We are a consumer toy brand and want a ball-bodied dancing toy robot with a pistol-grip remote, for children of three and up. A contract factory will make it, and it must sell at an impulse price.

1. Volume is 200,000 sets a year. The shelf price is about 10 dollars, so a set may cost 4 dollars ex works, without cells.
2. The character is settled: round yellow body, round face, two long ears, short legs in boots, a cannon for one arm and a shield for the other.
3. To suit our standard box, the robot is at most 125 mm tall, 140 mm wide and 105 mm deep. The remote is at most 115 mm tall.
4. With cells, the robot weighs at most 300 g and the remote 80 g.
5. On hard indoor floors it drives both ways, steers and spins on the spot, at 0.15 m/s or more. It starts up a 10 degree slope without falling over.
6. Both arms swing as it goes. A child can set them by hand, or hold them, without damage.
7. It plays recorded songs, lights patterns in its face and answers a touch on the forehead.
8. The remote suits one small hand: a trigger to go, a steering control, and keys for reverse, dance and music. Each works at 5 N or less, and from 4 m away on any side of the robot.
9. It takes 50 N straight down on an ear, and 30 N on the trigger.
10. Both halves run on household alkaline cells. Compartments open only with a tool, and their screws stay attached. EN 71, ASTM F963 and IEC 62115 apply. A stalled motor must not overheat.
11. The factory has a tool room, presses for plastics and rubber, blow moulding, sewing, spraying and pad printing, ultrasonic welding, circuit board lines and hand assembly. It buys in die castings, turned and stamped metal, springs, wire goods, motors, electronics and packaging.

**Design reasoning**

**What the numbers ask for**

I plan for 260 g, or 2.55 N. A 10 degree slope takes 2.55 × sin 10° = 0.44 N. Reaching full speed in 0.7 s adds about 0.07 N. On tyres of 10.5 mm radius, each of two wheels needs 0.51 × 10.5 / 2 = 2.7 N·mm; with drag I allow 5. The 50 N on an ear is twenty times the robot's weight, so it sizes the structure.

**Two motors for four motions**

Two wheels and two arms suggest four motors. At 17 g each, the extra pair would bring the robot to 294 g of its 300 g, and the cost aim rules it out anyway. One motor on each side therefore drives a wheel and the arm above it. The price is that an arm swings only while its wheel turns.

A size 130 motor is 15.1 mm across its flats. Beside a 4.8 mm tyre it needs 19.9 mm, and a 20.5 mm boot with 1.5 mm walls has 17.5 mm inside. The motors go in the ball. End to end they need 54 mm, but the gearbox plates stand 38.6 mm apart, so they lie across the ball, one in front of the other. The same gearbox, turned half round, then serves both sides.

**From 8,800 rpm to a walking toy**

On 4.5 V I expect 8,800 rpm unloaded and 1.9 N·mm stalled. The train is a 10-tooth pinion, two compound gears of 42 and 10 teeth, a 42-tooth crank gear, a 24-tooth idler down the leg and a 28-tooth wheel gear, all module 0.5. That is 4.2 × 4.2 × 2.8 = 49.4 to 1. The wheel turns at 178 rpm, or 0.196 m/s. One 4.2 stage fewer would give 0.82 m/s, too fast for a dance.

With 60 per cent efficiency over five meshes, stall torque at the wheel is 1.9 × 49.4 × 0.6 = 56 N·mm against the 5 allowed. Each motor has its own resettable fuse.

The hardest-worked tooth is on the second compound gear: about 11 N at stall, or 55 MPa at its root if one tooth takes it all at the tip. That is near acetal's limit and lasts until the fuse acts, so repeated stalls must be tested.

**Standing up on small feet**

The wheels sit 12 mm ahead of the ball's centre, with a 12 mm roller 38 mm behind each. I estimate the centre of mass 12 mm behind the wheels and 51 mm up. It tips back at atan(26 / 51) = 27 degrees. Hard acetal rollers slide sideways when the robot spins; rubber ones would fight it. The tyres are TPE for grip.

**Arms that a child may twist**

An eccentric of 2.5 mm throw on the crank gear's axle moves a rod and a 10 mm lever: asin(2.5 / 10) = 14.5 degrees each way, twice a second. A rigid arm would pass a child's twist into the gears. Instead six teeth on the shoulder shaft sit in twelve notches in the arm, held by a spring at about 5 N. It should slip near 0.03 N·m and settles every 30 degrees.

**The ball and the path of 50 N**

Left and right halves would run a seam down the forehead and split the seat of the face. I split the ball into front and rear, so that shoulders, ears and crown window drop into the front shell and the rear shell traps them. The shells are 2 mm ABS.

A push on an ear goes through ledges into the shell, then through two posts to each gearbox, and down to the wheel. On one side only, each post takes 25 N at 17 mm; with a section modulus of 12.4 mm³ that is 34 MPa. The leg stands 0.05 mm from both ball and boot, and helps once the posts bend. If one tyre takes everything, the 2 mm axle sees 50 × 3.45 / 0.785 = 220 MPa, which headed steel bears. If one roller does, its fork sees about 28 MPa at the heel.

**Cells, sound and light**

Two cells would give only 0.13 m/s, so there are three. AA cells on the same bay floor would reach about 52 mm from the ball's centre, outside its 50 mm radius, and moving them up meets the speaker. AAA cells fit. The 28 mm speaker sits above them behind a grille.

Ten blue lamps shine through a black baffle and a smoked lens. A copper foil inside the forehead senses touch. Radio would free the remote from line of sight, but infrared needs only a lamp and a receiver, so cost decides. The receiver stands at the crown under a frosted window, to see every side.

**One hand on the remote**

The trigger turns 15 degrees and presses its switch 1.3 mm of 1.5 before ribs in both shells stop it. At 30 N its 2.8 mm pivot pins carry 15 N each at about 1.5 mm, or 10 MPa. The steering wheel turns 12 degrees each way between dogs and returns by a spring. Three keys press switches on the edge of the same board as the other controls.

**Materials and moulds**

At 200,000 sets, injection moulding suits every plastic piece. Shells, arms, boots and controls are ABS, which paints and cements well. Gear cases and most gears are acetal; pinion, idler and rod are PA6, to run against acetal. Lens and crown window are polycarbonate. Most pieces suit two-plate moulds with draft along the pull; boots, barrels and gearbox parts need slides or side pins. Axles are headed from wire, and cell contacts stamped.

Motors, speaker, switches, cells, gear pins, washers, screws and electronic parts are bought.

**Wires and order of assembly**

No wire crosses a moving joint. Only the leads of cells and speaker cross the seam, and no two sockets on the main board take the same plug.

Each drive is built complete with its arm. Into the front shell go foil, face, drives, main board, ears and crown. The rear shell closes on four screws; legs, boots, cells and door follow. Each door's screw has a thin neck: its thread is driven through the door, which then keeps it. For service the boots and legs come off and the ball opens; the face board also needs its ring unscrewed, from inside.

**Check against the brief**

1. Cost: not costed. Shared motors, infrared and one gearbox for both sides serve it; 45 different mouldings work against it. Quotes must settle it before tooling.
2. Character: met.
3. Size: met. Robot 110 × 127 × 95 mm with the arms swinging, of 125 × 140 × 105; remote 100 mm tall, of 115.
4. Mass: met by estimate, 260 g of 300 and 65 g of 80.
5. Both ways, steering and spinning: provided by a reversible motor on each side. Speed: met on fresh cells, 0.18 m/s even at 5 N·mm a wheel; at that load it drops below 0.15 once the cells fall under about 1.3 V each. That stays open: the gear ratio must come down, or the buyer be asked whether fresh cells count. Slope: torque is met, grip is to be tested. A steady climb needs a friction of 0.39. A hard stop downhill, or a hard start uphill in reverse, can tip it onto its toes, at 9.81 × (12 cos 10° − 51 sin 10°) / 51 = 0.57 m/s². Reaching full speed or stopping in 0.15 s would take 1.3 m/s², and a start uphill would need a friction of about 1.2, so the tyres would slip. The controller still ramps in 0.15 s, so the slope is missed until it takes 0.7 s for either: that is 0.28 m/s² and needs a friction of about 0.5 uphill, but dance steps turn softer. It holds only if the centre of mass lies at least 51 × (sin 10° + 0.28 / 9.81) / cos 10° = 10.5 mm behind the wheels; my 12 mm is an estimate, to be checked on a built robot with its cells in. The moves shown with the model do not yet keep to the 0.7 s: the quickest, 49.5 mm in 0.5 s, takes at least 4 × 0.0495 / 0.5² = 0.79 m/s², and all four runs must be slowed.
6. Arms: swing met; slip torque to be tested.
7. Songs, lights and touch: provided; touch to be tested.
8. Control force: met by calculation, 3 to 4 N of 5. Small hand: not shown; children must try the 33 × 26 mm grip. Range of 4 m: to be tested, chiefly from the sides, where the ears stand 2 mm above the receiver; if they shade it, it must be raised.
9. Trigger at 30 N: the pins hold by calculation; the ribs that stop it are to be tested. Ear at 50 N: axle and fork hold by calculation; the posts are not shown to, as 34 MPa against about 40 for ABS leaves out their sharp roots. They need root radii or gussets, then a test.
10. Tool-only doors with captive screws: met. Standards: to be tested. Stalled motors: open. At 1.3 V a cell one draws 0.50 A, which may not trip its 0.25 A fuse, so the controller must cut it off too, and its heat be tested.
11. Factory: met; every process is in the shop or bought in.

Weak spots I accept: 1.5 mm of clearance under the ankle hubs keeps it off carpet. Dances are timed, without encoders, so they drift. Still open: the wheels have no clutch, so rolling the toy by hand spins the motors; the gears must be tested for it, and a clutch added if they fail.

design.py (build123d, millimetres) builds the pieces and their assembly, and ends with product, the parts list, where each made piece names the folder of its shop programs. Its other words: bodies: what moves as one, the first standing still; joins: how the copies of a body hold; joints: a tree, each at 0 in the pose drawn; stops: copies that meet at the end of a range; loops: pins that close a linkage; couples: gears, screws, belts and cables; followers: pushed along until they touch; rolls: how it runs on the floor; springs: their two ends; cables: drawn only; order: each copy with the way it comes from, and how far; show: about six seconds of the product at work; along: threaded on before the wire is fixed; beside: lies by the product; yearly: how many are made in a year; spec: the ratings, loads, sizes and flows of such a product; drives: what moves each axis. Part 1 of 3:

FILE: design.py
"""Ball-bodied remote control dancing robot, with its pistol-grip remote."""

import math
from functools import cache

from build123d import *


# The robot's pieces are measured from the ball's centre: x to its left, y to its back, z up.
CENTRE_H = 57.5
WALL, SKIN, RIB = 2, 1.5, 1.2  # body shells, small shells, ribs
DRAFT, DEEP_DRAFT = 1, 0.6
GAP, LEAD = 0.15, 0.3  # between mouldings that lie in one another; lead-in chamfers

# Tapping screws 2.3 mm and their bosses
SCREW_D, HEAD_D, HEAD_H, SHORT, LONG = 2.3, 4.4, 1.9, 6, 8
PILOT, CLEAR, BOSS_D, WELL_D, WELL_OUT, SEAT = 1.8, 2.6, 4.8, 5, 7.4, 1.4
CAPTIVE_L, CAPTIVE_NECK, CAPTIVE_THREAD = 12, 1.6, 5.4  # a door's screw: its thread is driven through the door, which then turns free on the neck

# Ball
BALL_R, FACE_Y, SEAM = 50, -31, 0.2
LIP_H, LIP_ARCS = 1.6, [(53, 69), (111, 131), (165, 195), (229, 249), (291, 307)]  # degrees from the crown
PAD_X, PAD_Y, PAD_Z = 49, 19.3, 15.4  # shoulder pads
BROW_Y, CHEEK_Y, CHEEK_Z, LINE_W, LINE_DEEP = -16.2, -27, 13.4, 1, 0.4
VENT_Y, VENT_Z = (-24.8, -19.2), (-18, -21, -24)
SHELL_SCREWS, SHELL_JOINT_Y = [(s * x, z) for x, z in ((37.7, 18.4), (14, -38.5)) for s in (1, -1)], -10
LEG_HOLE_X, LEG_HOLE_Y, LEG_HOLE_Z = (18.9, 36), (-21.8, 4.4), (-55, -26)
LEG_PLAY, TYRE_ROOM = 0.45, 1  # from the hole's edge to the gear case, which it stops, and to the top of the tyre

# Ears and crown
EAR_W, EAR_L, EAR_H, EAR_BASE, EAR_LEAN = 17.7, 27.3, 19.6, 39, 30
EAR_LINE_Y, EAR_NOTCHES, EAR_NOTCH_X = -12.5, (-8.5, -2.5, 3.5), (-12, 1)
CROWN_D, CROWN_TOP, CROWN_BASE, CROWN_FLANGE = 5.3, 52.1, 46.7, (5.6, 8)
RECEIVER_D, RECEIVER_H, RECEIVER_PITCH = 3, 4.3, 1.27  # its round head stands 1 mm above the ball, inside the crown's window

# Face
RING_R, FACE_R, RING_FRONT, LENS_Y, LENS_R = 38.8, 30, -39, -37.5, 31.3
TAB_X, STUD_R, STUD_ANGLES = 24.6, 32.7, (48, 53.3)
RING_POSTS = [(34.3 * math.sin(math.radians(a)), 34.3 * math.cos(math.radians(a))) for a in (58, 180, -58)]  # a driver passes over the gearboxes
POST_END = FACE_Y + 1.5
LAMP_PAIRS = [(13.8, 10.6), (16.2, 0), (13.8, -10.6), (5.5, 3.9), (5.5, -3.9)]
LAMPS = [(s * x, z) for x, z in LAMP_PAIRS for s in (1, -1)]
BOARD_T, FACE_BOARD, FACE_BOARD_Y, FACE_SCREWS, FACE_PLUG_Z = 1.2, (40, 56), -31.8, [(0, 24), (0, -24)], 16

# Gearbox, in its own frame: x along the robot, y up from the ball's centre, z outward
WHEEL_Y, TYRE_R, TYRE_Z, TYRE_W, RIM_R, BEAD, STRETCH = -12, 10.5, 30.9, 4.8, 8.7, 0.4, 0.2
MODULE, BACKLASH, SHIFT = 0.5, 0.1, 0.3
PINION_T, WHEEL_T, IDLER_T, AXLE_T = 10, 42, 24, 28
RATIO = (WHEEL_T / PINION_T) ** 2 * AXLE_T / PINION_T  # 49.4 to 1
PLATE_Z, PLATE_T, CASE_Z, CASE_WALL = 19.3, 1.4, 30.5, 1.3
SPLIT_Z = PLATE_Z + PLATE_T
FIRST_Z, SECOND_Z, THIRD_Z, BIG_W, SMALL_W, THIRD_W, HUB_Z, HUB_D = 21.1, 23.7, 26, 1.8, 3, 2.4, (23, 28.95), 3.8
PIN_D, PIN_L, PIN_Z, AXLE_L, AXLE_Z, AXLE_NOSE = 2, 12, 18.3, 15, 19.7, 0.3
AXLE_END, AXLE_COLLAR = AXLE_Z + AXLE_L, (3.6, 0.6)  # a gear is pressed up to the collar; wheel and eccentric bottom on the end
RUN_D, TIGHT_D = 2.15, 1.94  # bores: running; pressed, on a knurl or between blind seats
NECK, SLIM_D = 9.4, 3.7  # half the case's width down the leg; hubs and bosses that a large gear passes


def step(start, length, angle):
    return start[0] + length * math.cos(math.radians(angle)), start[1] + length * math.sin(math.radians(angle))


def centres(teeth, mate):
    return MODULE * (teeth + mate) / 2


AXLE_AT = (0, TYRE_R - CENTRE_H)
IDLER_AT = step(AXLE_AT, centres(AXLE_T, IDLER_T), 90)
CRANK_AT = step(IDLER_AT, centres(IDLER_T, WHEEL_T), 90)
SECOND_AT = step(CRANK_AT, centres(WHEEL_T, PINION_T), 122.5)
FIRST_AT = step(SECOND_AT, centres(WHEEL_T, PINION_T), 49.5)
MOTOR_AT = step(FIRST_AT, centres(WHEEL_T, PINION_T), -53)
PINS = [FIRST_AT, SECOND_AT, IDLER_AT]
CASE_OUTLINE = [(-19.6, -13, 6), (-NECK, -30, 3), (-NECK, -47, 2), (-3.5, -52, 2), (3.5, -52, 2), (NECK, -47, 2), (NECK, -30, 3),
    (14.6, -23, 5), (14.6, 16.4, 12), (-6, 16.4, 6), (-19.6, 1, 6)]
CASE_SCREWS = [(-13.6, 7.6), (12.5, -23.7), (-12.5, -23.7)]
TOP_LUG, LOW_LUG, LUG_T = (24, 21), (14.2, -27), 2  # outward, up
BOOT_SCREW_U, BOOT_SCREW_X, BOOT_LUG_Z = 13, 23.3, (-47.8, -42)
MOTOR_D, MOTOR_FLATS, MOTOR_L, MOTOR_BOSS, MOTOR_TAIL, MOTOR_SHAFT, MOTOR_TAG = 20.1, 15.1, 25, 6.1, 2, 9.4, 6.6  # 130 size
BARB, BARB_ROOM = 0.75, 0.2
CATCH_Z = PLATE_Z - MOTOR_L - BARB_ROOM  # two arms catch behind the motor's end cap

# Shoulder linkage and slip coupling
THROW, LEVER, ECCENTRIC_D, ROD_W, LEVER_PIN_D = 2.5, 10, 10, 2.2, 3.5  # the arm swings 14.5 degrees each way
ROD_L = -CRANK_AT[1]
JOURNAL_D, SPIGOT_D, LEVER_X, COLLAR_X, ARM_X, SPIGOT_X = 10, 5, 30.8, 42.4, 49.5, 55.9
LEVER_T, STUB_R, STUB_H, GUSSET_Z = 1.8, 4.65, 4.5, 5.8
ROD_Z = LEVER_X + LEVER_T + 0.3  # the lever lies between the gear case and the rod, and the eccentric's flange keeps both on
ARM_WALL, NOTCHES, NOTCH_DEEP, LIFT = 1.6, 12, 0.55, 0.85
COUPLING_SPRING = dict(wire=0.6, outer=9, active_coils=2, free_length=9.6, fitted_length=round(SPIGOT_X - ARM_X - ARM_WALL, 1))  # slips at 0.03 N m
WASHER_D, WASHER_HOLE, WASHER_T = 9, 3.2, 0.8  # ISO 7093 M3
SPRING_WASHER_D = 12  # an M3 penny washer, on which the coupling spring's whole end coil sits

# Boots and legs
BOOT_X, BOOT_W, TOE_Y, HEEL_Y, SOLE_Z, BOOT_TOP = 27.75, 20.5, -32, 15, -51.5, -37
BOOT_EDGE = [(-28, BOOT_TOP), (-17, -43.8), (5, -48.3)]  # the line between silver and yellow
ANKLE_R, ANKLE_OUT, TOE_PLATE_W, TOE_PLATE_Z = 9, 2, 13.6, (-52.2, -42.4)
LEG_ROWS = [(-50, TOE_Y, HEEL_Y), (-44, TOE_Y, 14.8), (-38, -31.9, 12.8), (-33, -29.6, 10), (-29, -26, 8.5), (-25, -21, 8)]  # height, front, back
ROLLER_Y, ROLLER_D, ROLLER_W, ROLLER_PIN_L, ROLLER_BORE = 26, 12, 5, 10, 2.2  # in a fork behind each heel
ROLLER_X, FORK_END = BOOT_SCREW_X, ROLLER_Y + 3.5
HEEL_RIB_Z, HEEL_RIB_RAMP, HEEL_RIB_PLAY = -43, 5, 0.25  # the fork's outer cheek inside the boot, beside the gear case's lug
PAN_Z, GEAR_POCKET = -53.5, (THIRD_Z - 0.5, CASE_Z - CASE_WALL)  # the sole's lowest under the gear case, and its blister for the wheel gear
ROLLER_Z = ROLLER_D / 2 - CENTRE_H

# Shield arm
SHIELD_SPLIT, SHIELD_FACE, DISC_AT, DISC_R, DISC_T = 53.5, 60.2, (-5.5, 0.6), 13.4, 1.2
SHIELD_OUTLINE = [(-24.5, -8, 7), (-13, -18.2, 6), (5, -18.2, 6), (23, -8, 6), (23, 9, 6), (3, 19.5, 6), (-12, 19.5, 9), (-24.5, 8.5, 9)]
POD_Y, POD_H, TWIN_Z, TWIN_D, TWIN_L = -35.5, 18, 4.6, 7, 8.5
SHIELD_SCREWS, DISC_PEGS = [(-15.5, -7), (7.5, 9)], [(-7, 9.5), (-7, -7)]

# Cannon arm
DRUM_AT, DRUM_R, DRUM_X, CANNON_UP = (-1.2, 4.4), 17.8, (-51.5, -65), 30
CANNON_SPLIT = sum(DRUM_X) / 2
BARREL_D, BARREL_TIP, BAND_W, BAND_L = 12.5, 28, 8, 21
SIGHT, SIGHT_TRIM = [(-6.5, 17.5), (-0.3, 25.7), (8, 25), (14, 11)], (5.6, 4)
CANNON_SCREW_R = 13.7
CANNON_SCREWS = [step(DRUM_AT, CANNON_SCREW_R, 180 - CANNON_UP), step(DRUM_AT, 12, 10)]

# Cells (IEC LR03) and their contacts
CELL_D, CELL_L, CELL_PITCH, CONTACT_T, CONTACT_W, CONTACT_H = 10.3, 44.3, 11, 0.4, 8, 9
TAG_W, TAG_L, TAG_EYE_Y, TAG_EYE_D, FOLD_Y, FOLD_R = 2.8, 5, -3.6, 1.5, 1.12, 0.2
PIP_D, PIP_H, CELL_UP = 3, 0.6, CELL_D / 2 + 0.02  # a contact's pip centres a spring, or meets a cell's nub
CELL_SPRING = dict(wire=0.45, outer=5.5, active_coils=4, free_length=8.5, fitted_length=4.4)
BAY_L, BAY_WALL = CELL_L + CELL_SPRING["fitted_length"] + PIP_H + 2 * CONTACT_T, 1.5

# The back
BAY_Y, BAY_Z, DOOR_SCREW_X, DOOR_SEAT_Y, HOOK_W, DOOR_T = 22, -9.5, 29.6, 34.5, 7, 1.8
LEDGE, RIBBON_W, RIBBON_T = 0.9, 8, 0.1  # each door lies on a ledge round its bay; a ribbon lifts the robot's cells out
LEDGE_END, CORNER_DIP = -20, 1.2  # at the hook's end the robot's ledge is lower, as the door's corner dips when it swings
SPEAKER_D, SPEAKER_Y, SPEAKER_Z, RETAINER_X = 28, 24, 25.5, 18.5
SWITCH_Y, SWITCH_Z, SWITCH_HOLES, SWITCH_TRAVEL = 28, -33.8, 15, 3
WIRE_CLIPS = [(-14, BAY_Z), (14, BAY_Z + 12)]  # under the bay's floor, for the leads of cells and speaker
CLIP_GAP = 1.8  # it squeezes the insulation of two 1 mm wires

# The main board stands on two posts of the front shell, proud of its rim, and faces the back
MAIN_BOARD, MAIN_BOARD_Y, MAIN_BOARD_Z, MAIN_SCREWS, MAIN_POST_D = (46, 40), 9.6, 4, [(-14, 8.5), (14, 8.5)], 6
PITCHES = {"XH": 2.5, "PH": 2, "ZH": 1.5}  # JST sockets; no two on the board are alike
MAIN_PLUGS = {  # the middle of its mouth on the board's edge, the way that this looks, series, pins
    "left motor": ((18, 20), 90, "PH", 2), "crown": ((8.5, 20), 90, "PH", 4), "face": ((-5, 20), 90, "PH", 6),
    "right motor": ((-17.5, 20), 90, "PH", 3), "power": ((23, -1), 0, "XH", 2), "speaker": ((-23, -1), 180, "ZH", 2)}

# Remote, in its own frame: x forward, y up, z to the right
HEAD_R, HEAD_Y, GRIP_END, NECK_BLEND = 25, 75, 3.5, 12
GRIP_ROWS = [(0, -22.5, 3.2, 9.8), (1.2, -24.3, 5, 11.6), (GRIP_END, -25.2, 6, 12.6), (8, -25.5, 6.4, 13), (20, -25.8, 6.4, 13),
    (33, -26, 6.6, 13), (44, -26, 8, 13.4), (52, -25.6, 11.5, 15), (59, -24.6, 15.5, 17.5), (68, -21.5, 18, 20)]  # height, back, front, half width
KNOB_R, KNOB_Z, KNOB_TOP, KNOB_SEAT, KNOB_END, STEER = 19.6, 19.4, 27, 19, 12.8, 12
FINGER_R, FINGER_D, FINGER_GAP, DOG_R, DOG_H = 8, 2.8, 0.4, 15, 3.2  # the wheel's finger and its stops
CENTRING_SPRING = dict(wire=0.5, outer=4, active_coils=7, free_length=11.5, fitted_length=9)  # 3 N on the rim where a switch closes
CENTRING_AT = (-8, 0, KNOB_SEAT + CENTRING_SPRING["outer"] / 2 + 0.05)  # from the head's centre
KEY_UP, KEY_PITCH, KEY_SIZE, SURROUND, KEY_R, BRIM_Z = 18, 8, (6.6, 6), (34, 20), 17, 12.6
RETAINER, RETAINER_Z, RETAINER_T, RETAINER_PEG_X, FORK_X = (30.2, 12), 18.05, 1.4, 13.6, 3.8  # the plate behind the keys
GRIP_BUMPS, PAD_TILT = [(6.2, 38), (5.7, 30)], 34
REMOTE_PLUG = (-2.5, 68)
TRIGGER_AT, TRIGGER_W, TRIGGER_ARM, TRIGGER_PIN, PULL = (11.5, 58.6), 6, 5.5, 2.8, 15
TRIGGER_REACH, TRIGGER_BACK, REST_D = 1.6, -1.7, 3  # from the pivot up to the switch, and back to the spring; the post it rests on
SPRING_X, SPRING_Y = 3.05, TRIGGER_AT[1] - 6.2  # the trigger spring's seat on the cell bay
TRIGGER_SPRING = dict(wire=0.35, outer=2.8, active_coils=8, free_length=8.5,
    fitted_length=round(TRIGGER_AT[0] + TRIGGER_BACK - SPRING_X, 2))  # 3 N at the finger where the switch closes
GRIP_X, GRIP_BAY_Y, GRIP_BAY_Z, GRIP_DOOR_SCREW = -9.7, 31.5, 1.8, 60.8
REMOTE_SCREWS, REMOTE_BOARD_SCREWS = [(GRIP_X, 16), (GRIP_X, 47), (11.8, 88)], [(-10, 71), (2, 90)]
CLICK, PLUNGER_H, PLUNGER_OUT, PUSH_PEG = 0.2, 1.65, 2.05, 2.125  # the keys' side-push switches
KEY_FLOAT, KEY_STOP = 0.35, 0.35  # a key's free travel outward; inward it lands on the retainer, as the board's posts give after the click
DETECTOR, DETECTOR_OUT, STROKE, DETECTOR_PEG = (4.4, 5, 2.2), 3.8, 1.5, 1.2  # long-travel switches of trigger and wheel, on at 0.6
PEG_D, PEG_HOLE = 0.6, 0.7  # two pegs under each switch take its push
REMOTE_AT, REMOTE_TURN = (-104, -44, 0), 72


def tan(angle):
    return math.tan(math.radians(angle))


def facing(y):
    """A plane across the robot, with x and z as its axes; it looks forward."""
    return Plane.XZ.offset(-y)


def outline(points):
    """A polygon; a third number rounds that corner."""
    face = Face(Wire.make_polygon([p[:2] for p in points]))
    for x, y, *radius in points:
        if radius:
            face = face.fillet_2d(radius[0], [face.vertices().sort_by_distance((x, y, 0))[0]])
    return face if face.normal_at().Z > 0 else -face


def oblong(x0, x1, y0, y1, radius=0):
    (x0, x1), (y0, y1) = sorted((x0, x1)), sorted((y0, y1))
    return outline([(x, y, radius)[: 3 if radius else 2] for x, y in ((x0, y0), (x1, y0), (x1, y1), (x0, y1))])


def shrunk(face, by):
    return Face(face.outer_wire().offset_2d(-by, kind=Kind.INTERSECTION)) if by else face


def drafted(face, plane, depth, draft=DRAFT):
    """The outline, laid on the plane and drawn out to either side; it narrows as it goes."""
    face, way = plane * face, plane.z_dir * depth
    if not draft:
        return Solid.extrude(face, way)
    return Solid.make_loft([face.outer_wire(), shrunk(face, abs(depth) * tan(draft)).outer_wire().moved(Pos(way))], ruled=True)


def peg(start, end, d, draft=DEEP_DRAFT):
    """A round boss or hole, d across at its end and wider toward its start."""
    run = Vector(end) - Vector(start)
    plane = Plane(start, z_dir=run)
    return Solid.make_cone(d / 2 + run.length * tan(draft), d / 2, run.length,
        plane) if draft else Solid.make_cylinder(d / 2, run.length, plane)


def hole(start, end, d):
    return peg(start, end, d, 0)


def pilot(mouth, end):
    """The hole for a tapping screw; it narrows from its mouth."""
    return peg(mouth, end, PILOT + 0.05 - 2 * (Vector(end) - Vector(mouth)).length * tan(DEEP_DRAFT))


def lead_in(mouth, way, d, size=LEAD):
    """The chamfer at the mouth of a bore that runs that way along z."""
    return peg(mouth, Vector(mouth) + Vector(0, 0, way * (size + 0.1)), d - 0.2, 45)


def block(xs, ys, zs):
    low, high = zip(*map(sorted, (xs, ys, zs)))
    return Solid.make_box(*(b - a for a, b in zip(low, high)), Plane(low))


def turned(points, axis=Axis.Z, arc=360):
    """A profile of (radius, place along the axis), revolved about X, Y or Z."""
    along = axis.direction
    across = Vector(1, 0, 0) if along.Z else Vector(0, 0, 1)
    return Solid.revolve(Plane(axis.position, x_dir=across, z_dir=across.cross(along)) * outline(points), arc, axis)


def globe(radius):
    return Solid.make_sphere(radius, Plane((0, 0, 0), x_dir=(0, 0, -1), z_dir=(0, 1, 0)))


def both(shape, plane=Plane.YZ):
    return [shape, shape.mirror(plane)]


# ---------------------------------------------------------------- Body


@cache
def ball(inset=0):
    """The ball with its flat face and shoulder pads."""
    pad = [(s * y, t * z) for s, t, way in ((1, 1, 1), (1, -1, -1), (-1, -1, 1), (-1, 1, -1))
        for y, z in [(9, PAD_Z - 0.3), (PAD_Y, PAD_Z - 3)][::way]]
    pad = [(0, PAD_Z), *pad[:4], (0, -PAD_Z), *pad[4:]]
    side = [(PAD_X - 2.9 - inset, PAD_Y + 0.6 - 0.4 * inset), (PAD_X - 0.3 - inset, PAD_Y - 6.3 - 0.4 * inset)]
    trim = [(60, side[0][1]), *side, (PAD_X - inset, 0), *[(x, -y) for x, y in side[::-1]], (60, -side[0][1])]
    with BuildPart() as body:
        add(globe(BALL_R - inset))
        add(drafted(shrunk(outline(pad), inset), Plane.YZ.offset(-55), 110, 0))
        add(both(drafted(outline(trim), Plane.XY.offset(-20), 40, 0)), mode=Mode.SUBTRACT)
        split(bisect_by=facing(FACE_Y + inset), keep=Keep.BOTTOM)
    return body.part


@cache
def ear_dome(inset=0):
    dome = Solid.make_sphere(1, angle1=0)
    return dome.transform_geometry(Matrix([[EAR_W - inset, 0, 0, 0], [0, EAR_L - inset, 0, 0], [0, 0, EAR_H - inset, 0], [0, 0, 0, 1]]))


EAR_PLACES = [Rot(0, s * EAR_LEAN, 0) * Pos(0, 0, EAR_BASE) for s in (1, -1)]


def lip_arcs(r0, r1, y0, y1, more=0):
    root = r0 - (y1 - y0) * tan(DEEP_DRAFT)
    return [turned([(root, y0), (r1, y0), (r1, y1), (r0, y1)], Axis.Y, b - a + 2 * more).rotate(Axis.Y, a - more) for a, b in LIP_ARCS]


@cache
def seam_openings():
    """What both shells leave open at the seam: ears, crown and the ways into the legs. Above the tyre the wall closes in on the gear case."""
    (inner, outer), (low, high) = LEG_HOLE_X, LEG_HOLE_Z
    stop, over_tyre = CASE_Z + LEG_PLAY, AXLE_AT[1] + TYRE_R + TYRE_ROOM
    way_in = outline([(inner, low), (outer, low), (outer, over_tyre), (stop, over_tyre), (stop, high), (inner, high)])
    legs = drafted(way_in, facing(0), -LEG_HOLE_Y[0], DEEP_DRAFT).fuse(drafted(oblong(inner, 27, low, -36), facing(0), -LEG_HOLE_Y[1]))
    return [*(place * ear_dome(-GAP) for place in EAR_PLACES), hole((0, 0, 45), (0, 0, 55), CROWN_D + 2 * GAP), *both(legs)]


def journal_seat():
    return both(hole((COLLAR_X - 1, 0, 0), (PAD_X + 1, 0, 0), JOURNAL_D + 0.25))


def rib_y(x0, x1, z0, z1, top, root):
    """A rib that stands on a shell's wall at root and ends at top, where it has the sizes given."""
    grow = abs(top - root) * tan(DEEP_DRAFT)
    (x0, x1), (z0, z1) = sorted((x0, x1)), sorted((z0, z1))
    return drafted(oblong(x0 - grow, x1 + grow, z0 - grow, z1 + grow), facing(root), root - top, DEEP_DRAFT)


def seam_fittings(way, rim):
    """Inner bearing ribs for the shoulders, each tied to its pad by two gussets; ledges for the ears; the channel for the crown. way is -1 in front."""
    bearing = rib_y(COLLAR_X + 0.3, COLLAR_X + 0.3 + RIB, -8.5, 8.5, rim, way * 24)
    gusset = rib_y(COLLAR_X + 0.9, PAD_X - 1, GUSSET_Z, GUSSET_Z + RIB, rim, way * 24)
    ledges = [place * rib_y(t - SKIN / 2, t + SKIN / 2, -5, -0.15, way * 24.2, way * 36) for place in EAR_PLACES for t in (-6, 6)]
    half, floor = CROWN_FLANGE[0] / 2 + 0.15, CROWN_BASE - 1.05
    channel = outline([(0.7, floor - RIB), (half + RIB, floor - RIB), (half + RIB, 50), (half, 50), (half, floor), (0.7, floor)])
    channel = drafted(shrunk(channel, -22 * tan(DEEP_DRAFT)), facing(rim + way * 22), way * 22, DEEP_DRAFT)
    return [shape for half in (bearing, *both(gusset, Plane.XY), channel) for shape in both(half)] + ledges


def make_front_shell():
    inside = FACE_Y + WALL
    lug_seat = WHEEL_Y - LUG_T / 2 + 0.04
    lugs = [(s * x, z) for x, z in (TOP_LUG, LOW_LUG) for s in (1, -1)]
    posts = [(x, MAIN_BOARD_Z + z) for x, z in MAIN_SCREWS]
    with BuildPart() as fittings:
        add(seam_fittings(-1, 0))
        add([peg((x, -32, z), (x, SHELL_JOINT_Y, z), BOSS_D) for x, z in SHELL_SCREWS])
        add([peg((x, -32, z), (x, lug_seat, z), BOSS_D) for x, z in lugs])
        add([peg((x, -32, z), (x, POST_END + SEAT, z), WELL_OUT) for x, z in RING_POSTS])
        add([peg((x, -32, z), (x, FACE_BOARD_Y + SHORT, z), BOSS_D) for x, z in FACE_SCREWS])
        add([peg((x, -32, z), (x, MAIN_BOARD_Y, z), MAIN_POST_D) for x, z in posts])
        add(ball(WALL / 2), mode=Mode.INTERSECT)
    with BuildPart() as shell:
        add(ball())
        add(ball(WALL), mode=Mode.SUBTRACT)
        split(bisect_by=facing(0), keep=Keep.TOP)
        add(seam_openings(), mode=Mode.SUBTRACT)
        add(fittings.part)
        add(lip_arcs(BALL_R - WALL - 0.25, BALL_R - WALL / 2 - 0.05, -6, LIP_H))
        add([peg((x, inside - 1, z), (x, FACE_BOARD_Y, z), BOSS_D) for x, z in FACE_SCREWS])
        add(journal_seat(), mode=Mode.SUBTRACT)
        add(drafted(face_window(), facing(inside + 0.5), WALL + 1), mode=Mode.SUBTRACT)
        add([pilot((x, SHELL_JOINT_Y, z), (x, SHELL_JOINT_Y - 11, z)) for x, z in SHELL_SCREWS], mode=Mode.SUBTRACT)
        add([pilot((x, lug_seat, z), (x, lug_seat - LONG + 1, z)) for x, z in lugs], mode=Mode.SUBTRACT)
        add([peg((x, FACE_Y, z), (x, lug_seat - LONG, z), CLEAR - 0.2) for x, z in lugs], mode=Mode.SUBTRACT)
        add([pilot((x, MAIN_BOARD_Y, z), (x, MAIN_BOARD_Y - LONG, z)) for x, z in posts], mode=Mode.SUBTRACT)
        add([peg((x, FACE_Y, z), (x, MAIN_BOARD_Y - LONG - RIB, z), MAIN_POST_D - 2.8) for x, z in posts], mode=Mode.SUBTRACT)
        add([pilot((x, FACE_BOARD_Y, z), (x, FACE_BOARD_Y + SHORT + 0.1, z)) for x, z in FACE_SCREWS], mode=Mode.SUBTRACT)
        add([hole((x, -35, z), (x, -20, z), CLEAR) for x, z in RING_POSTS], mode=Mode.SUBTRACT)
        add([hole((x, -35, z), (x, POST_END, z), WELL_D) for x, z in RING_POSTS], mode=Mode.SUBTRACT)
        for line in panel_lines():
            add(line, mode=Mode.SUBTRACT)
    return shell.part


def face_window():
    """Room in the flat face for the gearboxes and the face board's socket."""
    return outline([(-31.5, -21, 7), (31.5, -21, 7), (31.5, 9, 7), (9, 9, 1), (9, 20, 1), (-9, 20, 1), (-9, 9, 1), (-31.5, 9, 7)])


def panel_lines():
    """The brow line, the lines from ring to ears, the cheek panels and the vents; each runs out toward the front."""
    def girth(y, sunk=0):
        return math.sqrt((BALL_R - sunk) ** 2 - y**2)

    brow = turned([(girth(BROW_Y) - LINE_DEEP, BROW_Y), (55, BROW_Y), (55, BROW_Y - 3), (girth(BROW_Y) - LINE_DEEP - 0.1, BROW_Y - 3)],
        Axis.Y, 34).rotate(Axis.Y, -17)
    spoke = block((-LINE_W / 2, LINE_W / 2), (-33, -26), (30, 50)).rotate(Axis.Y, EAR_LEAN) - globe(BALL_R - LINE_DEEP)
    cheek = drafted(outline([(-33, -CHEEK_Z - 1.4), (CHEEK_Y, 3.6 - CHEEK_Z, 4), (CHEEK_Y, CHEEK_Z - 3.6, 4), (-33, CHEEK_Z + 1.4)]),
        Plane.YZ.offset(30), 20, 0) - globe(BALL_R - 0.3)
    start, end = VENT_Y
    scoop = turned([(girth(start) - 0.02, start - 1), (girth(start), start + 1.6), (girth(end, 0.7), end), (55, end), (55, start - 1)],
        Axis.Y, 40).rotate(Axis.Y, 100)
    vents = [scoop & block((20, 55), (-30, -10), (z - LINE_W / 2, z + LINE_W / 2)) for z in VENT_Z]
    return [brow, *(cut for shape in (spoke, cheek, *vents) for cut in both(shape))]


def bay_half_width(cells):
    return cells * CELL_PITCH / 2 + 0.2


def bay_room(cells, depth, grow=0):
    """A cell bay on its floor at z = 0, the cells along x. It opens with draft."""
    x, y = BAY_L / 2 + grow + depth * tan(DEEP_DRAFT), bay_half_width(cells) + grow + depth * tan(DEEP_DRAFT)
    return drafted(oblong(-x, x, -y, y, 1 + max(grow, 0)), Plane.XY.offset(depth), -depth - max(grow - 0.2, 0) * (grow > 1), DEEP_DRAFT)


def cell_rows(cells):
    return [(k - (cells - 1) / 2) * CELL_PITCH for k in range(cells)]


def contact_places(cells):
    """(end, row, bridge) for each contact: the first cell's minus lies at -x, and the cells lie head to tail."""
    rows = cell_rows(cells)
    bridges = [((-1) ** k, (rows[k] + rows[k + 1]) / 2, True) for k in range(cells - 1)]
    return [(-1, rows[0], False), *bridges, ((-1) ** (cells - 1), rows[-1], False)]


def bay_ribs(cells):
    """Lipped slots for the contacts' edges, and low ribs between the cells. The lips keep a reversed cell's flat end off the pip."""
    ribs = [block((s * (RIBBON_W / 2 + 1), s * 12), (y + CELL_PITCH / 2 - 0.5, y + CELL_PITCH / 2 + 0.5), (-0.5, 2))
        for y in cell_rows(cells)[:-1] for s in (1, -1) if cells > 2]
    for end in (1, -1):
        wall = drafted(oblong(end * (BAY_L / 2 - 1.4), end * (BAY_L / 2 + 1), -bay_half_width(cells) - 0.5, bay_half_width(cells) + 0.5),
            Plane.XY.offset(-0.5), CONTACT_H - 1.5, DEEP_DRAFT)
        for y, half in ((y, (CONTACT_W + bridge * CELL_PITCH) / 2) for e, y, bridge in contact_places(cells) if e == end):
            for deep, lip in ((CONTACT_T + 0.15, -0.1), (2, 0.8)):  # straight at the foot, drafted above
                slot = oblong(end * (BAY_L / 2 - deep), end * BAY_L / 2, y - half + lip, y + half - lip)
                wall -= [drafted(slot, Plane.XY.offset(2.6), -4, 0), drafted(slot, Plane.XY.offset(2.6), 7, -DEEP_DRAFT)]
        ribs += wall.solids()
    return ribs


def tag_slots(cells):
    return [block((end * (BAY_L / 2 - 1.1), end * BAY_L / 2), (y - TAG_W / 2 - 0.3, y + TAG_W / 2 + 0.3), (-3, 0.5))
        for end, y, _ in contact_places(cells)]


BAY = Plane((0, BAY_Y, BAY_Z), x_dir=(1, 0, 0), z_dir=(0, 1, 0)).location
HOOK_X = -BAY_L / 2 - BAY_WALL - 0.6


def door_lobes(grow=0):
    """The door's two ears: one round the screw, and one over the hook."""
    half = WELL_OUT / 2 + GAP + grow
    screw = drafted(outline([(20, BAY_Z - half), (DOOR_SCREW_X + half, BAY_Z - half, half - 0.5),
        (DOOR_SCREW_X + half, BAY_Z + half, half - 0.5), (20, BAY_Z + half)]), facing(46), 46 - DOOR_SEAT_Y + SEAT * (grow > 1), DEEP_DRAFT)
    hook = drafted(oblong(HOOK_X - grow, -20, BAY_Z - HOOK_W / 2 - 0.4 - grow, BAY_Z + HOOK_W / 2 + 0.4 + grow),
        facing(46), 10.5, DEEP_DRAFT)
    return screw, hook


def door_screw_seat(face):
    """The pilot hole for a door's screw, under a well in which its thread hangs free once it is undone."""
    well, end = -CAPTIVE_THREAD, SEAT - CAPTIVE_L - 0.7
    return face * peg((0, 0, 0), (0, 0, well), CLEAR + 0.1).fuse(pilot((0, 0, well), (0, 0, end)))


def door_rebate(grow=0):
    room = BAY * bay_room(3, 30, LEDGE + grow)
    hook_end = (room & block((-40, LEDGE_END + grow), (0, 60), (-40, BAY_Z - HOOK_W))) - globe(BALL_R - DOOR_T - CORNER_DIP - grow)
    return [room - globe(BALL_R - DOOR_T - grow), hook_end]


def nail_notch():
    """In the shell, at the door's upper edge."""
    edge = BAY_Z + bay_half_width(3) + LEDGE
    return drafted(oblong(12, 21, edge - 1, edge + 2.2, 1.2), facing(50), 10, DEEP_DRAFT) - globe(BALL_R - 1)


def wire_clip(x, z):
    """Two ribs, between which a pair of wires is pressed."""
    return [rib_y(x + s * CLIP_GAP / 2, x + s * (CLIP_GAP / 2 + RIB), z - 2, z + 2, BAY_Y - BAY_WALL - 2.6, BAY_Y - 0.5) for s in (1, -1)]


def switch_recess(grow=0):
    return drafted(oblong(-4.5 - grow, 4.5 + grow, SWITCH_Z - 2.8 - grow, SWITCH_Z + 2.8 + grow, 1.5 + grow), facing(42),
        42 - SWITCH_Y - 3 + grow, 2)


def grille():
    return [drafted(oblong(-w, w, SPEAKER_Z + z - 1.2, SPEAKER_Z + z + 1.2, 1.1), facing(50), 20, DEEP_DRAFT)
        for z, w in ((-8, 7), (-4, 10), (0, 11), (4, 10), (8, 7))]


def make_rear_shell():
    hook_room = block((-35, -BAY_L / 2), (30, 50), (BAY_Z - HOOK_W / 2 - 0.8, BAY_Z + HOOK_W / 2 + 0.8))
    retainer_bosses = [(s * RETAINER_X, SPEAKER_Z) for s in (1, -1)]
    switch_bosses = [(s * SWITCH_HOLES / 2, SWITCH_Z) for s in (1, -1)]
    with BuildPart() as fittings:
        add(peg((0, 50, SPEAKER_Z), (0, SPEAKER_Y, SPEAKER_Z), SPEAKER_D - 0.4))
        add(peg((0, SPEAKER_Y, SPEAKER_Z), (0, 50, SPEAKER_Z), SPEAKER_D - 3.4), mode=Mode.SUBTRACT)
        add(seam_fittings(1, SEAM))
        add([peg((x, 34, z), (x, SHELL_JOINT_Y, z), WELL_OUT) for x, z in SHELL_SCREWS])
        add([rib_y(-RIB / 2, RIB / 2, 44, 50, 3, 20).rotate(Axis.Y, math.degrees(math.atan2(x, z))) for x, z in SHELL_SCREWS])  # tie the wells to the wall
        add(BAY * bay_room(3, 28, BAY_WALL).fuse(block((-BAY_L / 2 - 0.5, BAY_L / 2 + 0.5), (-16, 16), (0, 1))))
        add(BAY * bay_room(3, 28, BAY_WALL + LEDGE) - globe(BALL_R - DOOR_T - CORNER_DIP - RIB) - hook_room)  # carries the door's ledge
        add([door_lobes(BAY_WALL)[0], switch_recess(SKIN)])
        add(peg((DOOR_SCREW_X, DOOR_SEAT_Y, BAY_Z), (DOOR_SCREW_X, DOOR_SEAT_Y - CAPTIVE_L - 0.5, BAY_Z), BOSS_D + 1.6))
        add([rib for at in WIRE_CLIPS for rib in wire_clip(*at)])
        add([peg((x, 42, z), (x, SPEAKER_Y - 1.1, z), BOSS_D) for x, z in retainer_bosses])
        add([peg((x, 42, z), (x, SWITCH_Y, z), BOSS_D) for x, z in switch_bosses])
        add(globe(BALL_R - WALL / 2), mode=Mode.INTERSECT)
    with BuildPart() as shell:
        add(ball())
        add(ball(WALL), mode=Mode.SUBTRACT)
        split(bisect_by=facing(SEAM), keep=Keep.BOTTOM)
        add(seam_openings(), mode=Mode.SUBTRACT)
        add(lip_arcs(BALL_R - WALL - 1, BALL_R - WALL / 2 + 0.05, 0, LIP_H + 0.2, 1), mode=Mode.SUBTRACT)
        add(fittings.part)
        add(journal_seat(), mode=Mode.SUBTRACT)
        for cut in (BAY * bay_room(3, 30), *door_rebate(), *door_lobes(), nail_notch(), switch_recess(), *grille()):
            add(cut, mode=Mode.SUBTRACT)
        add(BAY * block((-RIBBON_W / 2 - 0.5, RIBBON_W / 2 + 0.5), (-bay_half_width(3), bay_half_width(3)), (-GAP, 0)), mode=Mode.SUBTRACT)
        add([BAY * rib for rib in bay_ribs(3)])
        add([BAY * slot for slot in tag_slots(3)], mode=Mode.SUBTRACT)
        add([peg((x, 36, z), (x, SHELL_JOINT_Y + SEAT, z), WELL_D) for x, z in SHELL_SCREWS], mode=Mode.SUBTRACT)
        add([hole((x, SHELL_JOINT_Y, z), (x, 0, z), CLEAR) for x, z in SHELL_SCREWS], mode=Mode.SUBTRACT)
        add(door_screw_seat(Plane((DOOR_SCREW_X, DOOR_SEAT_Y, BAY_Z), z_dir=(0, 1, 0))), mode=Mode.SUBTRACT)
        add([pilot((x, SPEAKER_Y - 1.1, z), (x, 34, z)) for x, z in retainer_bosses], mode=Mode.SUBTRACT)
        add([pilot((x, SWITCH_Y, z), (x, SWITCH_Y + SHORT, z)) for x, z in switch_bosses], mode=Mode.SUBTRACT)
        add(block((-3.3, 3.3), (SWITCH_Y, SWITCH_Y + 4), (SWITCH_Z - 1.8, SWITCH_Z + 1.8)), mode=Mode.SUBTRACT)
    return shell.part


def make_battery_door():
    under = math.sqrt((BALL_R - WALL) ** 2 - (HOOK_X + 0.3) ** 2 - (abs(BAY_Z) + HOOK_W / 2) ** 2)
    with BuildPart() as door:
        add([BAY * bay_room(3, 30, LEDGE - 0.2), *door_lobes(-0.2)])
        add(globe(BALL_R - DOOR_T), mode=Mode.SUBTRACT)
        add(peg((DOOR_SCREW_X, 44, BAY_Z), (DOOR_SCREW_X, DOOR_SEAT_Y, BAY_Z), WELL_OUT - 0.5))
        add([rib_y(x - RIB / 2, x + RIB / 2, BAY_Z - 13, BAY_Z + 13, BAY_Y + CELL_D + 0.4, 50) & globe(BALL_R - 1) for x in (-14, 14)])  # keep the cells down
        add(block((HOOK_X + 0.2, HOOK_X + 1.8), (under - 1.6, 44), (BAY_Z - HOOK_W / 2 + 0.2, BAY_Z + HOOK_W / 2 - 0.2)))
        add(globe(BALL_R), mode=Mode.INTERSECT)
        add(block((HOOK_X - 1.8, HOOK_X + 1.2), (under - 1.6, under + 1.2), (BAY_Z - HOOK_W / 2 + 0.2, BAY_Z + HOOK_W / 2 - 0.2))
            & globe(BALL_R - WALL - 0.1))
        add(peg((DOOR_SCREW_X, 46, BAY_Z), (DOOR_SCREW_X, DOOR_SEAT_Y + SEAT, BAY_Z), WELL_D - 0.3), mode=Mode.SUBTRACT)
        add(hole((DOOR_SCREW_X, 30, BAY_Z), (DOOR_SCREW_X, 40, BAY_Z), PILOT), mode=Mode.SUBTRACT)
    return door.part


def make_speaker_retainer():
    with BuildPart() as retainer:
        with BuildSketch():
            Circle(SPEAKER_D / 2 + 1.2)
            SlotCenterToCenter(2 * RETAINER_X, 6.5)
            Circle(SPEAKER_D / 2 - 1.7, mode=Mode.SUBTRACT)
            with GridLocations(2 * RETAINER_X, 0, 2, 1):
                Circle(CLEAR / 2, mode=Mode.SUBTRACT)
        extrude(amount=-SKIN)
        with BuildSketch():  # centres the speaker's rim
            Circle(SPEAKER_D / 2 + 1.2)
            Circle(SPEAKER_D / 2 + GAP, mode=Mode.SUBTRACT)
        extrude(amount=0.9)
    return retainer.part


def make_left_ear():
    with BuildPart() as ear:
        add(ear_dome())
        add(block((-20, 20), (EAR_LINE_Y - 0.3, EAR_LINE_Y + 0.3), (4, 25)) - ear_dome(0.2), mode=Mode.SUBTRACT)
        for y in EAR_NOTCHES:
            add(drafted(oblong(*EAR_NOTCH_X, y - 1.6, y + 1.6), Plane.XY.offset(22), -10, 2) - ear_dome(0.45), mode=Mode.SUBTRACT)
        add(ear_dome(SKIN), mode=Mode.SUBTRACT)
    return ear.part


def make_right_ear():
    with BuildPart() as ear:
        add(make_left_ear().mirror(Plane.YZ))
    return ear.part


def make_crown_window():
    """A cap over the receiver's head. Its inside is frosted, so that rays from any side at floor level are scattered onto the lens."""
    r, high, room = CROWN_D / 2, CROWN_TOP - CROWN_BASE, RECEIVER_D / 2 + 0.05
    with BuildPart() as window:
        with BuildSketch():  # flange
            RectangleRounded(*CROWN_FLANGE, 1)
        extrude(amount=1)
        add(turned([(0, 0.5), (r, 0.5), (r - 0.04, high, r - 0.15), (0, high)]))
        add(turned([(0, 0), (room + 0.03, 0), (room - 0.01, RECEIVER_H + 0.05, room - 0.1), (0, RECEIVER_H + 0.05)]), mode=Mode.SUBTRACT)
    return window.part


# ---------------------------------------------------------------- Face


def make_porthole_ring():
    seat = LENS_R + GAP
    with BuildPart() as ring:
        with BuildSketch(Plane.XY):
            with BuildLine():
                Polyline((FACE_R + 2, RING_FRONT + 0.5), (FACE_R + 1.7, RING_FRONT + 0.15))
                ThreePointArc((FACE_R + 1.7, RING_FRONT + 0.15), (FACE_R + 0.6, RING_FRONT + 0.1), (FACE_R, RING_FRONT + 0.9))
                Polyline((FACE_R, RING_FRONT + 0.9), (FACE_R, LENS_Y), (seat, LENS_Y), (seat + 0.05, LENS_Y + 1.9), (33.2, LENS_Y + 1.9),
                    (RING_R - SKIN, FACE_Y - 0.9), (RING_R - SKIN, FACE_Y), (RING_R, FACE_Y), (RING_R - 0.05, FACE_Y - 1.4))
                ThreePointArc((RING_R - 0.05, FACE_Y - 1.4), (35.7, -35.9), (FACE_R + 2, RING_FRONT + 0.5))
            make_face()
        revolve(axis=Axis.Y)
        for inset, high in ((0, 1), (1.7, 1.25)):  # the two stepped tabs
            tab = outline([(FACE_R + 0.2, inset - 8.4), (FACE_R + 0.2, 8.4 - inset), (TAB_X + inset, 5.2 - inset * 0.7, 2),
                (TAB_X + inset, inset * 0.7 - 5.2, 2)])
            add(both(drafted(tab, facing(LENS_Y), high, 5) & hole((0, -45, 0), (0, -30, 0), 2 * FACE_R + 1.4)))
        stud = turned([(0, -1.7), (1.15, -1.7, 1.05), (1.15, 1.7, 1.05), (0, 1.7)]).rotate(Axis.X,
            -32).moved(Pos(0, RING_FRONT + 1.35, STUD_R + 0.3))
        for angle in STUD_ANGLES:
            add([stud.rotate(Axis.Y, s * angle) for s in (1, -1)])
        add([peg((x, -34.9, z), (x, POST_END, z), BOSS_D - 0.2)
            & turned([(0, -20), (RING_R - 1, -20), (RING_R - 1, -32.4), (35, -35.4), (0, -35.4)], Axis.Y) for x, z in RING_POSTS])
        add([peg((x, -35.8, z), (x, -34.8, z), BOSS_D - 0.2, 0)
            & turned([(LENS_R + 0.5, -30), (35.4, -30), (35.4, -35), (34.4, -36), (LENS_R + 0.5, -36)], Axis.Y) for x, z in RING_POSTS])
        add([pilot((x, POST_END, z), (x, POST_END + SEAT - SHORT - 0.6, z)) for x, z in RING_POSTS], mode=Mode.SUBTRACT)
    return ring.part


def make_face_lens():
    with BuildPart() as lens:
        with BuildSketch():
            Circle(LENS_R)
        extrude(amount=SKIN, taper=2)
    return lens.part


BAFFLE_H = FACE_BOARD_Y - BOARD_T - LENS_Y - SKIN


def make_lamp_baffle():
    """Stands on the face board at z = 0, with a collar round each lamp."""
    with BuildPart() as baffle:
        with BuildSketch(Plane.XY.offset(BAFFLE_H)):
            Circle(LENS_R - 0.2)
        extrude(amount=-1)
        with BuildSketch():
            with Locations(LAMPS):
                Circle(3.1)
            with Locations(FACE_SCREWS):
                Circle(3.4)
        extrude(amount=BAFFLE_H - 1)
        with BuildSketch():
            with Locations(LAMPS):
                Circle(2.1)
        extrude(amount=BAFFLE_H - 1, mode=Mode.SUBTRACT)
        add([hole((x, y, 0), (x, y, BAFFLE_H), 2.2) for x, y in LAMPS], mode=Mode.SUBTRACT)
        add([hole((x, y, 0), (x, y, BAFFLE_H - 1), HEAD_D + 0.3) for x, y in FACE_SCREWS], mode=Mode.SUBTRACT)
    return baffle.part


def bare_board(face, holes):
    with BuildPart() as board:
        with BuildSketch():
            add(face)
            with Locations([h[:2] for h in holes if len(h) == 2]):
                Circle(CLEAR / 2, mode=Mode.SUBTRACT)
            for x, y, d in (h for h in holes if len(h) == 3):
                with Locations((x, y)):
                    Circle(d / 2, mode=Mode.SUBTRACT)
        extrude(amount=BOARD_T)
    return board.part


def centred(size, radius):
    return oblong(-size[0] / 2, size[0] / 2, -size[1] / 2, size[1] / 2, radius)


def make_face_board():
    return bare_board(centred(FACE_BOARD, 16), FACE_SCREWS)


def make_main_board():
    return bare_board(centred(MAIN_BOARD, 2), MAIN_SCREWS)


def contact_outline(width):
    """Stands on the bay's floor at y = 0; its tag passes through."""
    half = [(width / 2, CONTACT_H, 1), (width / 2, 0, 0.5), (TAG_W / 2, 0, 0.25), (TAG_W / 2, -TAG_L, 0.8)]
    return [(-x, y, r) for x, y, r in half] + half[::-1]


def contact_pips(width):
    return [(x, CELL_UP) for x in cell_rows(2 if width > CONTACT_W else 1)]


def contact_blank(width):
    with BuildPart() as blank:
        with BuildSketch():
            add(outline(contact_outline(width)))
            with Locations((0, TAG_EYE_Y)):
                Circle(TAG_EYE_D / 2, mode=Mode.SUBTRACT)
        extrude(amount=CONTACT_T)
        pip = Solid.make_cone(PIP_D / 2 + PIP_H, PIP_D / 2, PIP_H)
        add([Pos(*at, CONTACT_T) * pip for at in contact_pips(width)])
        add([Pos(at) * pip for at in contact_pips(width)], mode=Mode.SUBTRACT)
    return blank.part


def folded_contact(width):
    """As fitted, with its tag folded under the floor."""
    flat, fold = contact_blank(width), Axis((0, -FOLD_Y, FOLD_R + CONTACT_T), (-1, 0, 0))
    allowance = math.pi / 2 * (FOLD_R + CONTACT_T / 2)
    with BuildPart() as contact:
        add(flat & block((-width, width), (-FOLD_Y, 2 * CONTACT_H), (-1, 2)))
        add(Solid.revolve(facing(-FOLD_Y) * oblong(-TAG_W / 2, TAG_W / 2, 0, CONTACT_T), 90, fold))
        add((flat.moved(Pos(0, allowance)) & block((-width, width), (-2 * TAG_L, -FOLD_Y), (-1, 1))).rotate(fold, 90))
    return contact.part


def make_end_contact():
    return folded_contact(CONTACT_W)


def make_bridge_contact():
    return folded_contact(CONTACT_W + CELL_PITCH)


def coil(spring):
    with BuildPart() as tube:
        with BuildSketch():
            Circle(spring["outer"] / 2)
            Circle(spring["outer"] / 2 - spring["wire"], mode=Mode.SUBTRACT)
        extrude(amount=spring["fitted_length"])
    return tube.part


def make_cell_spring():
    return coil(CELL_SPRING)


def make_coupling_spring():
    return coil(COUPLING_SPRING)


# ---------------------------------------------------------------- Gearboxes and linkage


def spur(teeth, shift):
    """An involute gear, 20 degrees, with a tooth on +x."""
    pitch = MODULE * teeth / 2
    base, tip, root = pitch * math.cos(math.radians(20)), pitch + MODULE * (1 + shift), pitch - MODULE * (1.25 - shift)
    start = max(base, root)

    def half(r):
        roll = math.acos(min(base / r, 1))
        thick = MODULE * (math.pi / 2 + 2 * shift * tan(20)) - BACKLASH / 2
        return math.degrees(thick / (2 * pitch) + tan(20) - math.radians(20) - math.tan(roll) + roll)

    edges = []
    for k in range(teeth):
        a = 360 * k / teeth
        rise, fall = ([step((0, 0), r, a + side * half(r)) for r in (start, (start + tip) / 2, tip)] for side in (-1, 1))
        foot, heel, on = step((0, 0), root, a - half(start)), step((0, 0), root, a + half(start)), step((0, 0), root,
            a + 360 / teeth - half(start))
        edges += [Edge.make_three_point_arc(*rise), Edge.make_line(rise[2], fall[2]), Edge.make_three_point_arc(*fall[::-1]),
            Edge.make_line(heel, on)]
        if start > root:
            edges += [Edge.make_line(foot, rise[0]), Edge.make_line(fall[0], heel)]
    return Face(Wire(edges))


def make_pinion():
    """Its hub ends flush with the motor's shaft, on whose tip the ram stops."""
    with BuildPart() as gear:
        extrude(spur(PINION_T, SHIFT), SMALL_W, dir=(0, 0, 1))
        add(peg((0, 0, 1), (0, 0, PLATE_Z + MOTOR_SHAFT - FIRST_Z), HUB_D))
        Hole(TIGHT_D / 2)
        add(lead_in((0, 0, 0), 1, TIGHT_D), mode=Mode.SUBTRACT)
    return gear.part


def make_compound_gear():
    with BuildPart() as gear:
        extrude(spur(WHEEL_T, -SHIFT), BIG_W, dir=(0, 0, 1))
        extrude(spur(PINION_T, SHIFT), BIG_W + SMALL_W, dir=(0, 0, 1))
        Hole(RUN_D / 2)
        add(lead_in((0, 0, 0), 1, RUN_D), mode=Mode.SUBTRACT)
    return gear.part


def pressed_gear(teeth):
    """A gear of the third layer, on a long hub; its face stops on the axle's collar."""
    with BuildPart() as gear:
        extrude(spur(teeth, -SHIFT), THIRD_W, dir=(0, 0, 1))
        add(peg((0, 0, 1), (0, 0, HUB_Z[0] - THIRD_Z), HUB_D))
        Hole(TIGHT_D / 2)
        add(lead_in((0, 0, THIRD_W), -1, TIGHT_D), mode=Mode.SUBTRACT)
    return gear.part


def make_crank_gear():
    return pressed_gear(WHEEL_T)


def make_wheel_gear():
    return pressed_gear(AXLE_T)


def make_idler():
    with BuildPart() as gear:
        extrude(spur(IDLER_T, SHIFT), THIRD_W, dir=(0, 0, 1))
        add([peg((0, 0, 1), (0, 0, z - THIRD_Z), HUB_D) for z in HUB_Z])
        Hole(RUN_D / 2)
        add(lead_in((0, 0, HUB_Z[0] - THIRD_Z), 1, RUN_D), mode=Mode.SUBTRACT)
    return gear.part


def meshed(at, teeth, turn, mate_at, mate_teeth):
    """The turn at which a mate's gap takes a tooth of this gear."""
    toward = math.degrees(math.atan2(mate_at[1] - at[1], mate_at[0] - at[0]))
    return toward + 180 + 180 / mate_teeth + (toward - turn) * teeth / mate_teeth


IDLER_TURN = meshed(AXLE_AT, AXLE_T, 0, IDLER_AT, IDLER_T)
CRANK_TURN = meshed(IDLER_AT, IDLER_T, IDLER_TURN, CRANK_AT, WHEEL_T)

SECOND_TURN = meshed(CRANK_AT, WHEEL_T, CRANK_TURN, SECOND_AT, PINION_T)
FIRST_TURN = meshed(SECOND_AT, WHEEL_T, SECOND_TURN, FIRST_AT, PINION_T)
PINION_TURN = meshed(FIRST_AT, WHEEL_T, FIRST_TURN, MOTOR_AT, PINION_T)
COLLAR_AT = THIRD_Z + THIRD_W - AXLE_Z
AXLE_KNURLS = [(HUB_Z[0] + 0.5 - AXLE_Z, COLLAR_AT - 0.8), (TYRE_Z + 0.5 - AXLE_Z, AXLE_L - 0.5)]
ROLLER_KNURLS = [((ROLLER_PIN_L - ROLLER_W) / 2 + 0.5, (ROLLER_PIN_L + ROLLER_W) / 2 - 0.5)]


def wire_axle(length):
    with BuildPart() as axle:
        Cylinder(PIN_D / 2, length, align=(Align.CENTER, Align.CENTER, Align.MIN))
        fillet(axle.edges().filter_by(GeomType.CIRCLE), AXLE_NOSE)
    return axle.part


def make_axle():
    """Knurled under the gear and at its outer end, with an upset collar between."""
    with BuildPart() as axle:
        add(wire_axle(AXLE_L))
        with BuildSketch(Plane.XY.offset(COLLAR_AT)):
            Circle(AXLE_COLLAR[0] / 2)
        extrude(amount=AXLE_COLLAR[1])
    return axle.part


def make_roller_pin():
    """Knurled under the roller."""
    return wire_axle(ROLLER_PIN_L)


def barb_windows(top=SPLIT_Z + 1, bottom=PLATE_Z - 1):
    return [Pos(*MOTOR_AT) * drafted(oblong(s * (MOTOR_FLATS / 2 - 1.5), s * (MOTOR_FLATS / 2 + 0.32), -3.4, 3.4), Plane.XY.offset(top),
        bottom - top, DEEP_DRAFT) for s in (1, -1)]


def make_motor_plate():
    flat, lug_end = MOTOR_FLATS / 2, LOW_LUG[0] - 3
    bosses = [(FIRST_AT, FIRST_Z - 0.1, SLIM_D), (SECOND_AT, SECOND_Z - 0.1, SLIM_D),
        *((at, HUB_Z[0] - 0.15, HUB_D + 0.2) for at in (CRANK_AT, IDLER_AT, AXLE_AT))]
    with BuildPart() as cradle:
        add(peg((0, 0, PLATE_Z), (0, 0, PLATE_Z - 11), MOTOR_D + 2.5))
        add(peg((0, 0, PLATE_Z - 11), (0, 0, PLATE_Z), MOTOR_D + 0.1), mode=Mode.SUBTRACT)
        add(drafted(oblong(-4.5, 4.5, -14, 14), Plane.XY.offset(PLATE_Z), -11), mode=Mode.INTERSECT)
        # In the robot the inner arms of the two gearboxes lie back to back, closer than a barb is deep, and lock each other.
        arm = outline([(flat + 0.32, PLATE_Z), (flat + 0.07, CATCH_Z), (flat - BARB, CATCH_Z), (flat - BARB, CATCH_Z - 0.8),
            (flat + 0.5, CATCH_Z - 2.8), (flat + 1.38, CATCH_Z - 2.8), (flat + 1.65, PLATE_Z)])
        add(both(drafted(arm, Plane.XZ.offset(-4), 8, 0) & drafted(oblong(0, 12, -3, 3), Plane.XY.offset(PLATE_Z), -30, DEEP_DRAFT)))
    with BuildPart() as plate:
        with BuildSketch(Plane.XY.offset(PLATE_Z)):
            add(outline(CASE_OUTLINE))
            with Locations(CASE_SCREWS):
                Circle(BOSS_D / 2 + 0.1)
            with Locations(MOTOR_AT):
                RectangleRounded(MOTOR_FLATS + 3.4, MOTOR_D + 3.2, 4)
        extrude(amount=PLATE_T)
        add(Pos(*MOTOR_AT) * cradle.part)
        add([peg((*at, PLATE_Z + 1), (*at, top), d) for at, top, d in bosses])
        add([peg((*at, PLATE_Z + 1), (*at, PIN_Z - 1), 4.2) for at in PINS])
        add(drafted(oblong(-LUG_T / 2, LUG_T / 2, LOW_LUG[1] - 3.6, LOW_LUG[1] + 3.6), Plane.XY.offset(PLATE_Z),
            lug_end - PLATE_Z, DEEP_DRAFT))
        gusset = drafted(outline([(-5, PLATE_Z), (5, PLATE_Z), (LUG_T / 2 + 0.2, lug_end), (-LUG_T / 2 - 0.2, lug_end)]), facing(0), 40, 0)
        add([gusset & drafted(oblong(-6, 6, LOW_LUG[1] + s * 3, LOW_LUG[1] + s * (3 + RIB)), Plane.XY.offset(PLATE_Z), -10,
            DEEP_DRAFT) for s in (1, -1)])
        add(barb_windows(), mode=Mode.SUBTRACT)
        seat = turned([(0, 0), (TIGHT_D / 2, 0), (TIGHT_D / 2, 2.4), (TIGHT_D / 2 + 0.1, PIN_L), (0, PIN_L)])  # straight where it grips the pin
        add([Pos(*at, PIN_Z) * seat for at in PINS], mode=Mode.SUBTRACT)
        add([peg((*at, CASE_Z), (*at, AXLE_Z - 1), RUN_D - 0.03) for at in (CRANK_AT, AXLE_AT)], mode=Mode.SUBTRACT)
        add([lead_in((*at, top), -1, PIN_D) for at, top, _ in bosses], mode=Mode.SUBTRACT)
        add([hole((*at, PIN_Z), (*at, CASE_Z), CLEAR) for at in CASE_SCREWS], mode=Mode.SUBTRACT)
        add(hole((*MOTOR_AT, PIN_Z), (*MOTOR_AT, CASE_Z), MOTOR_BOSS + 0.1), mode=Mode.SUBTRACT)
        add(hole((-3, LOW_LUG[1], LOW_LUG[0]), (3, LOW_LUG[1], LOW_LUG[0]), CLEAR), mode=Mode.SUBTRACT)
    return plate.part


def gear_room(inset=CASE_WALL):
    """Inside the gear case; it is open underneath, where the wheel gear dips into the boot."""
    half = NECK - inset - 0.1
    depth = CASE_Z - inset - SPLIT_Z
    return [drafted(face, Plane.XY.offset(SPLIT_Z), depth) for face in (shrunk(outline(CASE_OUTLINE), inset),
        oblong(-half, half, -56, -44))]


def make_gear_case():
    rim, floor = Plane.XY.offset(SPLIT_Z), CASE_Z - CASE_WALL
    bosses = [(at, z + BIG_W + SMALL_W + 0.2) for at, z in ((FIRST_AT, FIRST_Z), (SECOND_AT, SECOND_Z))]
    bores = [*((at, end, PIN_D + 0.08) for at, end in (*bosses, (IDLER_AT, floor))), (CRANK_AT, floor, RUN_D), (AXLE_AT, floor, RUN_D)]
    stub = turned([(STUB_R - RIB, CASE_Z), (STUB_R, CASE_Z), (STUB_R - 0.05, CASE_Z + STUB_H - LEAD), (STUB_R - 0.05 - LEAD, CASE_Z + STUB_H),
        (STUB_R - RIB + 0.05, CASE_Z + STUB_H)], arc=220).rotate(Axis.Z, 70)
    with BuildPart() as case:
        add(drafted(outline(CASE_OUTLINE), rim, CASE_Z - SPLIT_Z))
        add(drafted(oblong(-LUG_T / 2, LUG_T / 2, 14, TOP_LUG[1] + 3), rim, TOP_LUG[0] + 3.2 - SPLIT_Z, DEEP_DRAFT))
        add(both(drafted(oblong(NECK - 0.9, BOOT_SCREW_U + 2.6, BOOT_LUG_Z[0] - 0.03, BOOT_LUG_Z[1]), rim,
            2 * (BOOT_SCREW_X - SPLIT_Z), DEEP_DRAFT)))
        add(gear_room(), mode=Mode.SUBTRACT)
        add([peg((*at, floor + 0.5), (*at, SPLIT_Z), BOSS_D) for at in CASE_SCREWS])
        add([peg((*at, floor + 0.5), (*at, end), SLIM_D) for at, end in bosses])
        add(both(Pos(-WHEEL_Y, 0) * stub))  # the shoulder shaft's inner end runs on one of them, on either side of the robot
        add([pilot((*at, SPLIT_Z), (*at, floor - 0.6)) for at in CASE_SCREWS], mode=Mode.SUBTRACT)
        add([hole((*at, SPLIT_Z), (*at, CASE_Z), d) for at, _, d in bores], mode=Mode.SUBTRACT)
        add([lead_in((*at, mouth), 1, d) for at, mouth, d in bores], mode=Mode.SUBTRACT)
        add(hole((-3, TOP_LUG[1], TOP_LUG[0]), (3, TOP_LUG[1], TOP_LUG[0]), CLEAR), mode=Mode.SUBTRACT)
        add(both(pilot((BOOT_SCREW_U, BOOT_LUG_Z[0] - 0.1, BOOT_SCREW_X), (BOOT_SCREW_U, BOOT_LUG_Z[1] + 0.1, BOOT_SCREW_X))),
            mode=Mode.SUBTRACT)
    return case.part


def bead(r):
    """The ring round the wheel's rim, on which the tyre's groove snaps."""
    return [(r, TYRE_W / 2 - 0.8), (r + BEAD, TYRE_W / 2 - 0.3), (r + BEAD, TYRE_W / 2 + 0.3), (r, TYRE_W / 2 + 0.8)]


def make_wheel():
    with BuildPart() as wheel:
        with BuildSketch(Plane.XZ):
            web = TYRE_W - RIB
            add(outline([(TIGHT_D / 2 + 0.3, 0), (2.3, 0), (2.4, web), (RIM_R - 1.25, web), (RIM_R - 1.15, 0), (RIM_R - 0.03, 0),
                *bead(RIM_R), (RIM_R - 0.03, TYRE_W - 0.4), (RIM_R - 0.4, TYRE_W), (0, TYRE_W), (0, AXLE_END - TYRE_Z),
                (TIGHT_D / 2, AXLE_END - TYRE_Z), (TIGHT_D / 2, LEAD)]))
        revolve(axis=Axis.Z)
    return wheel.part
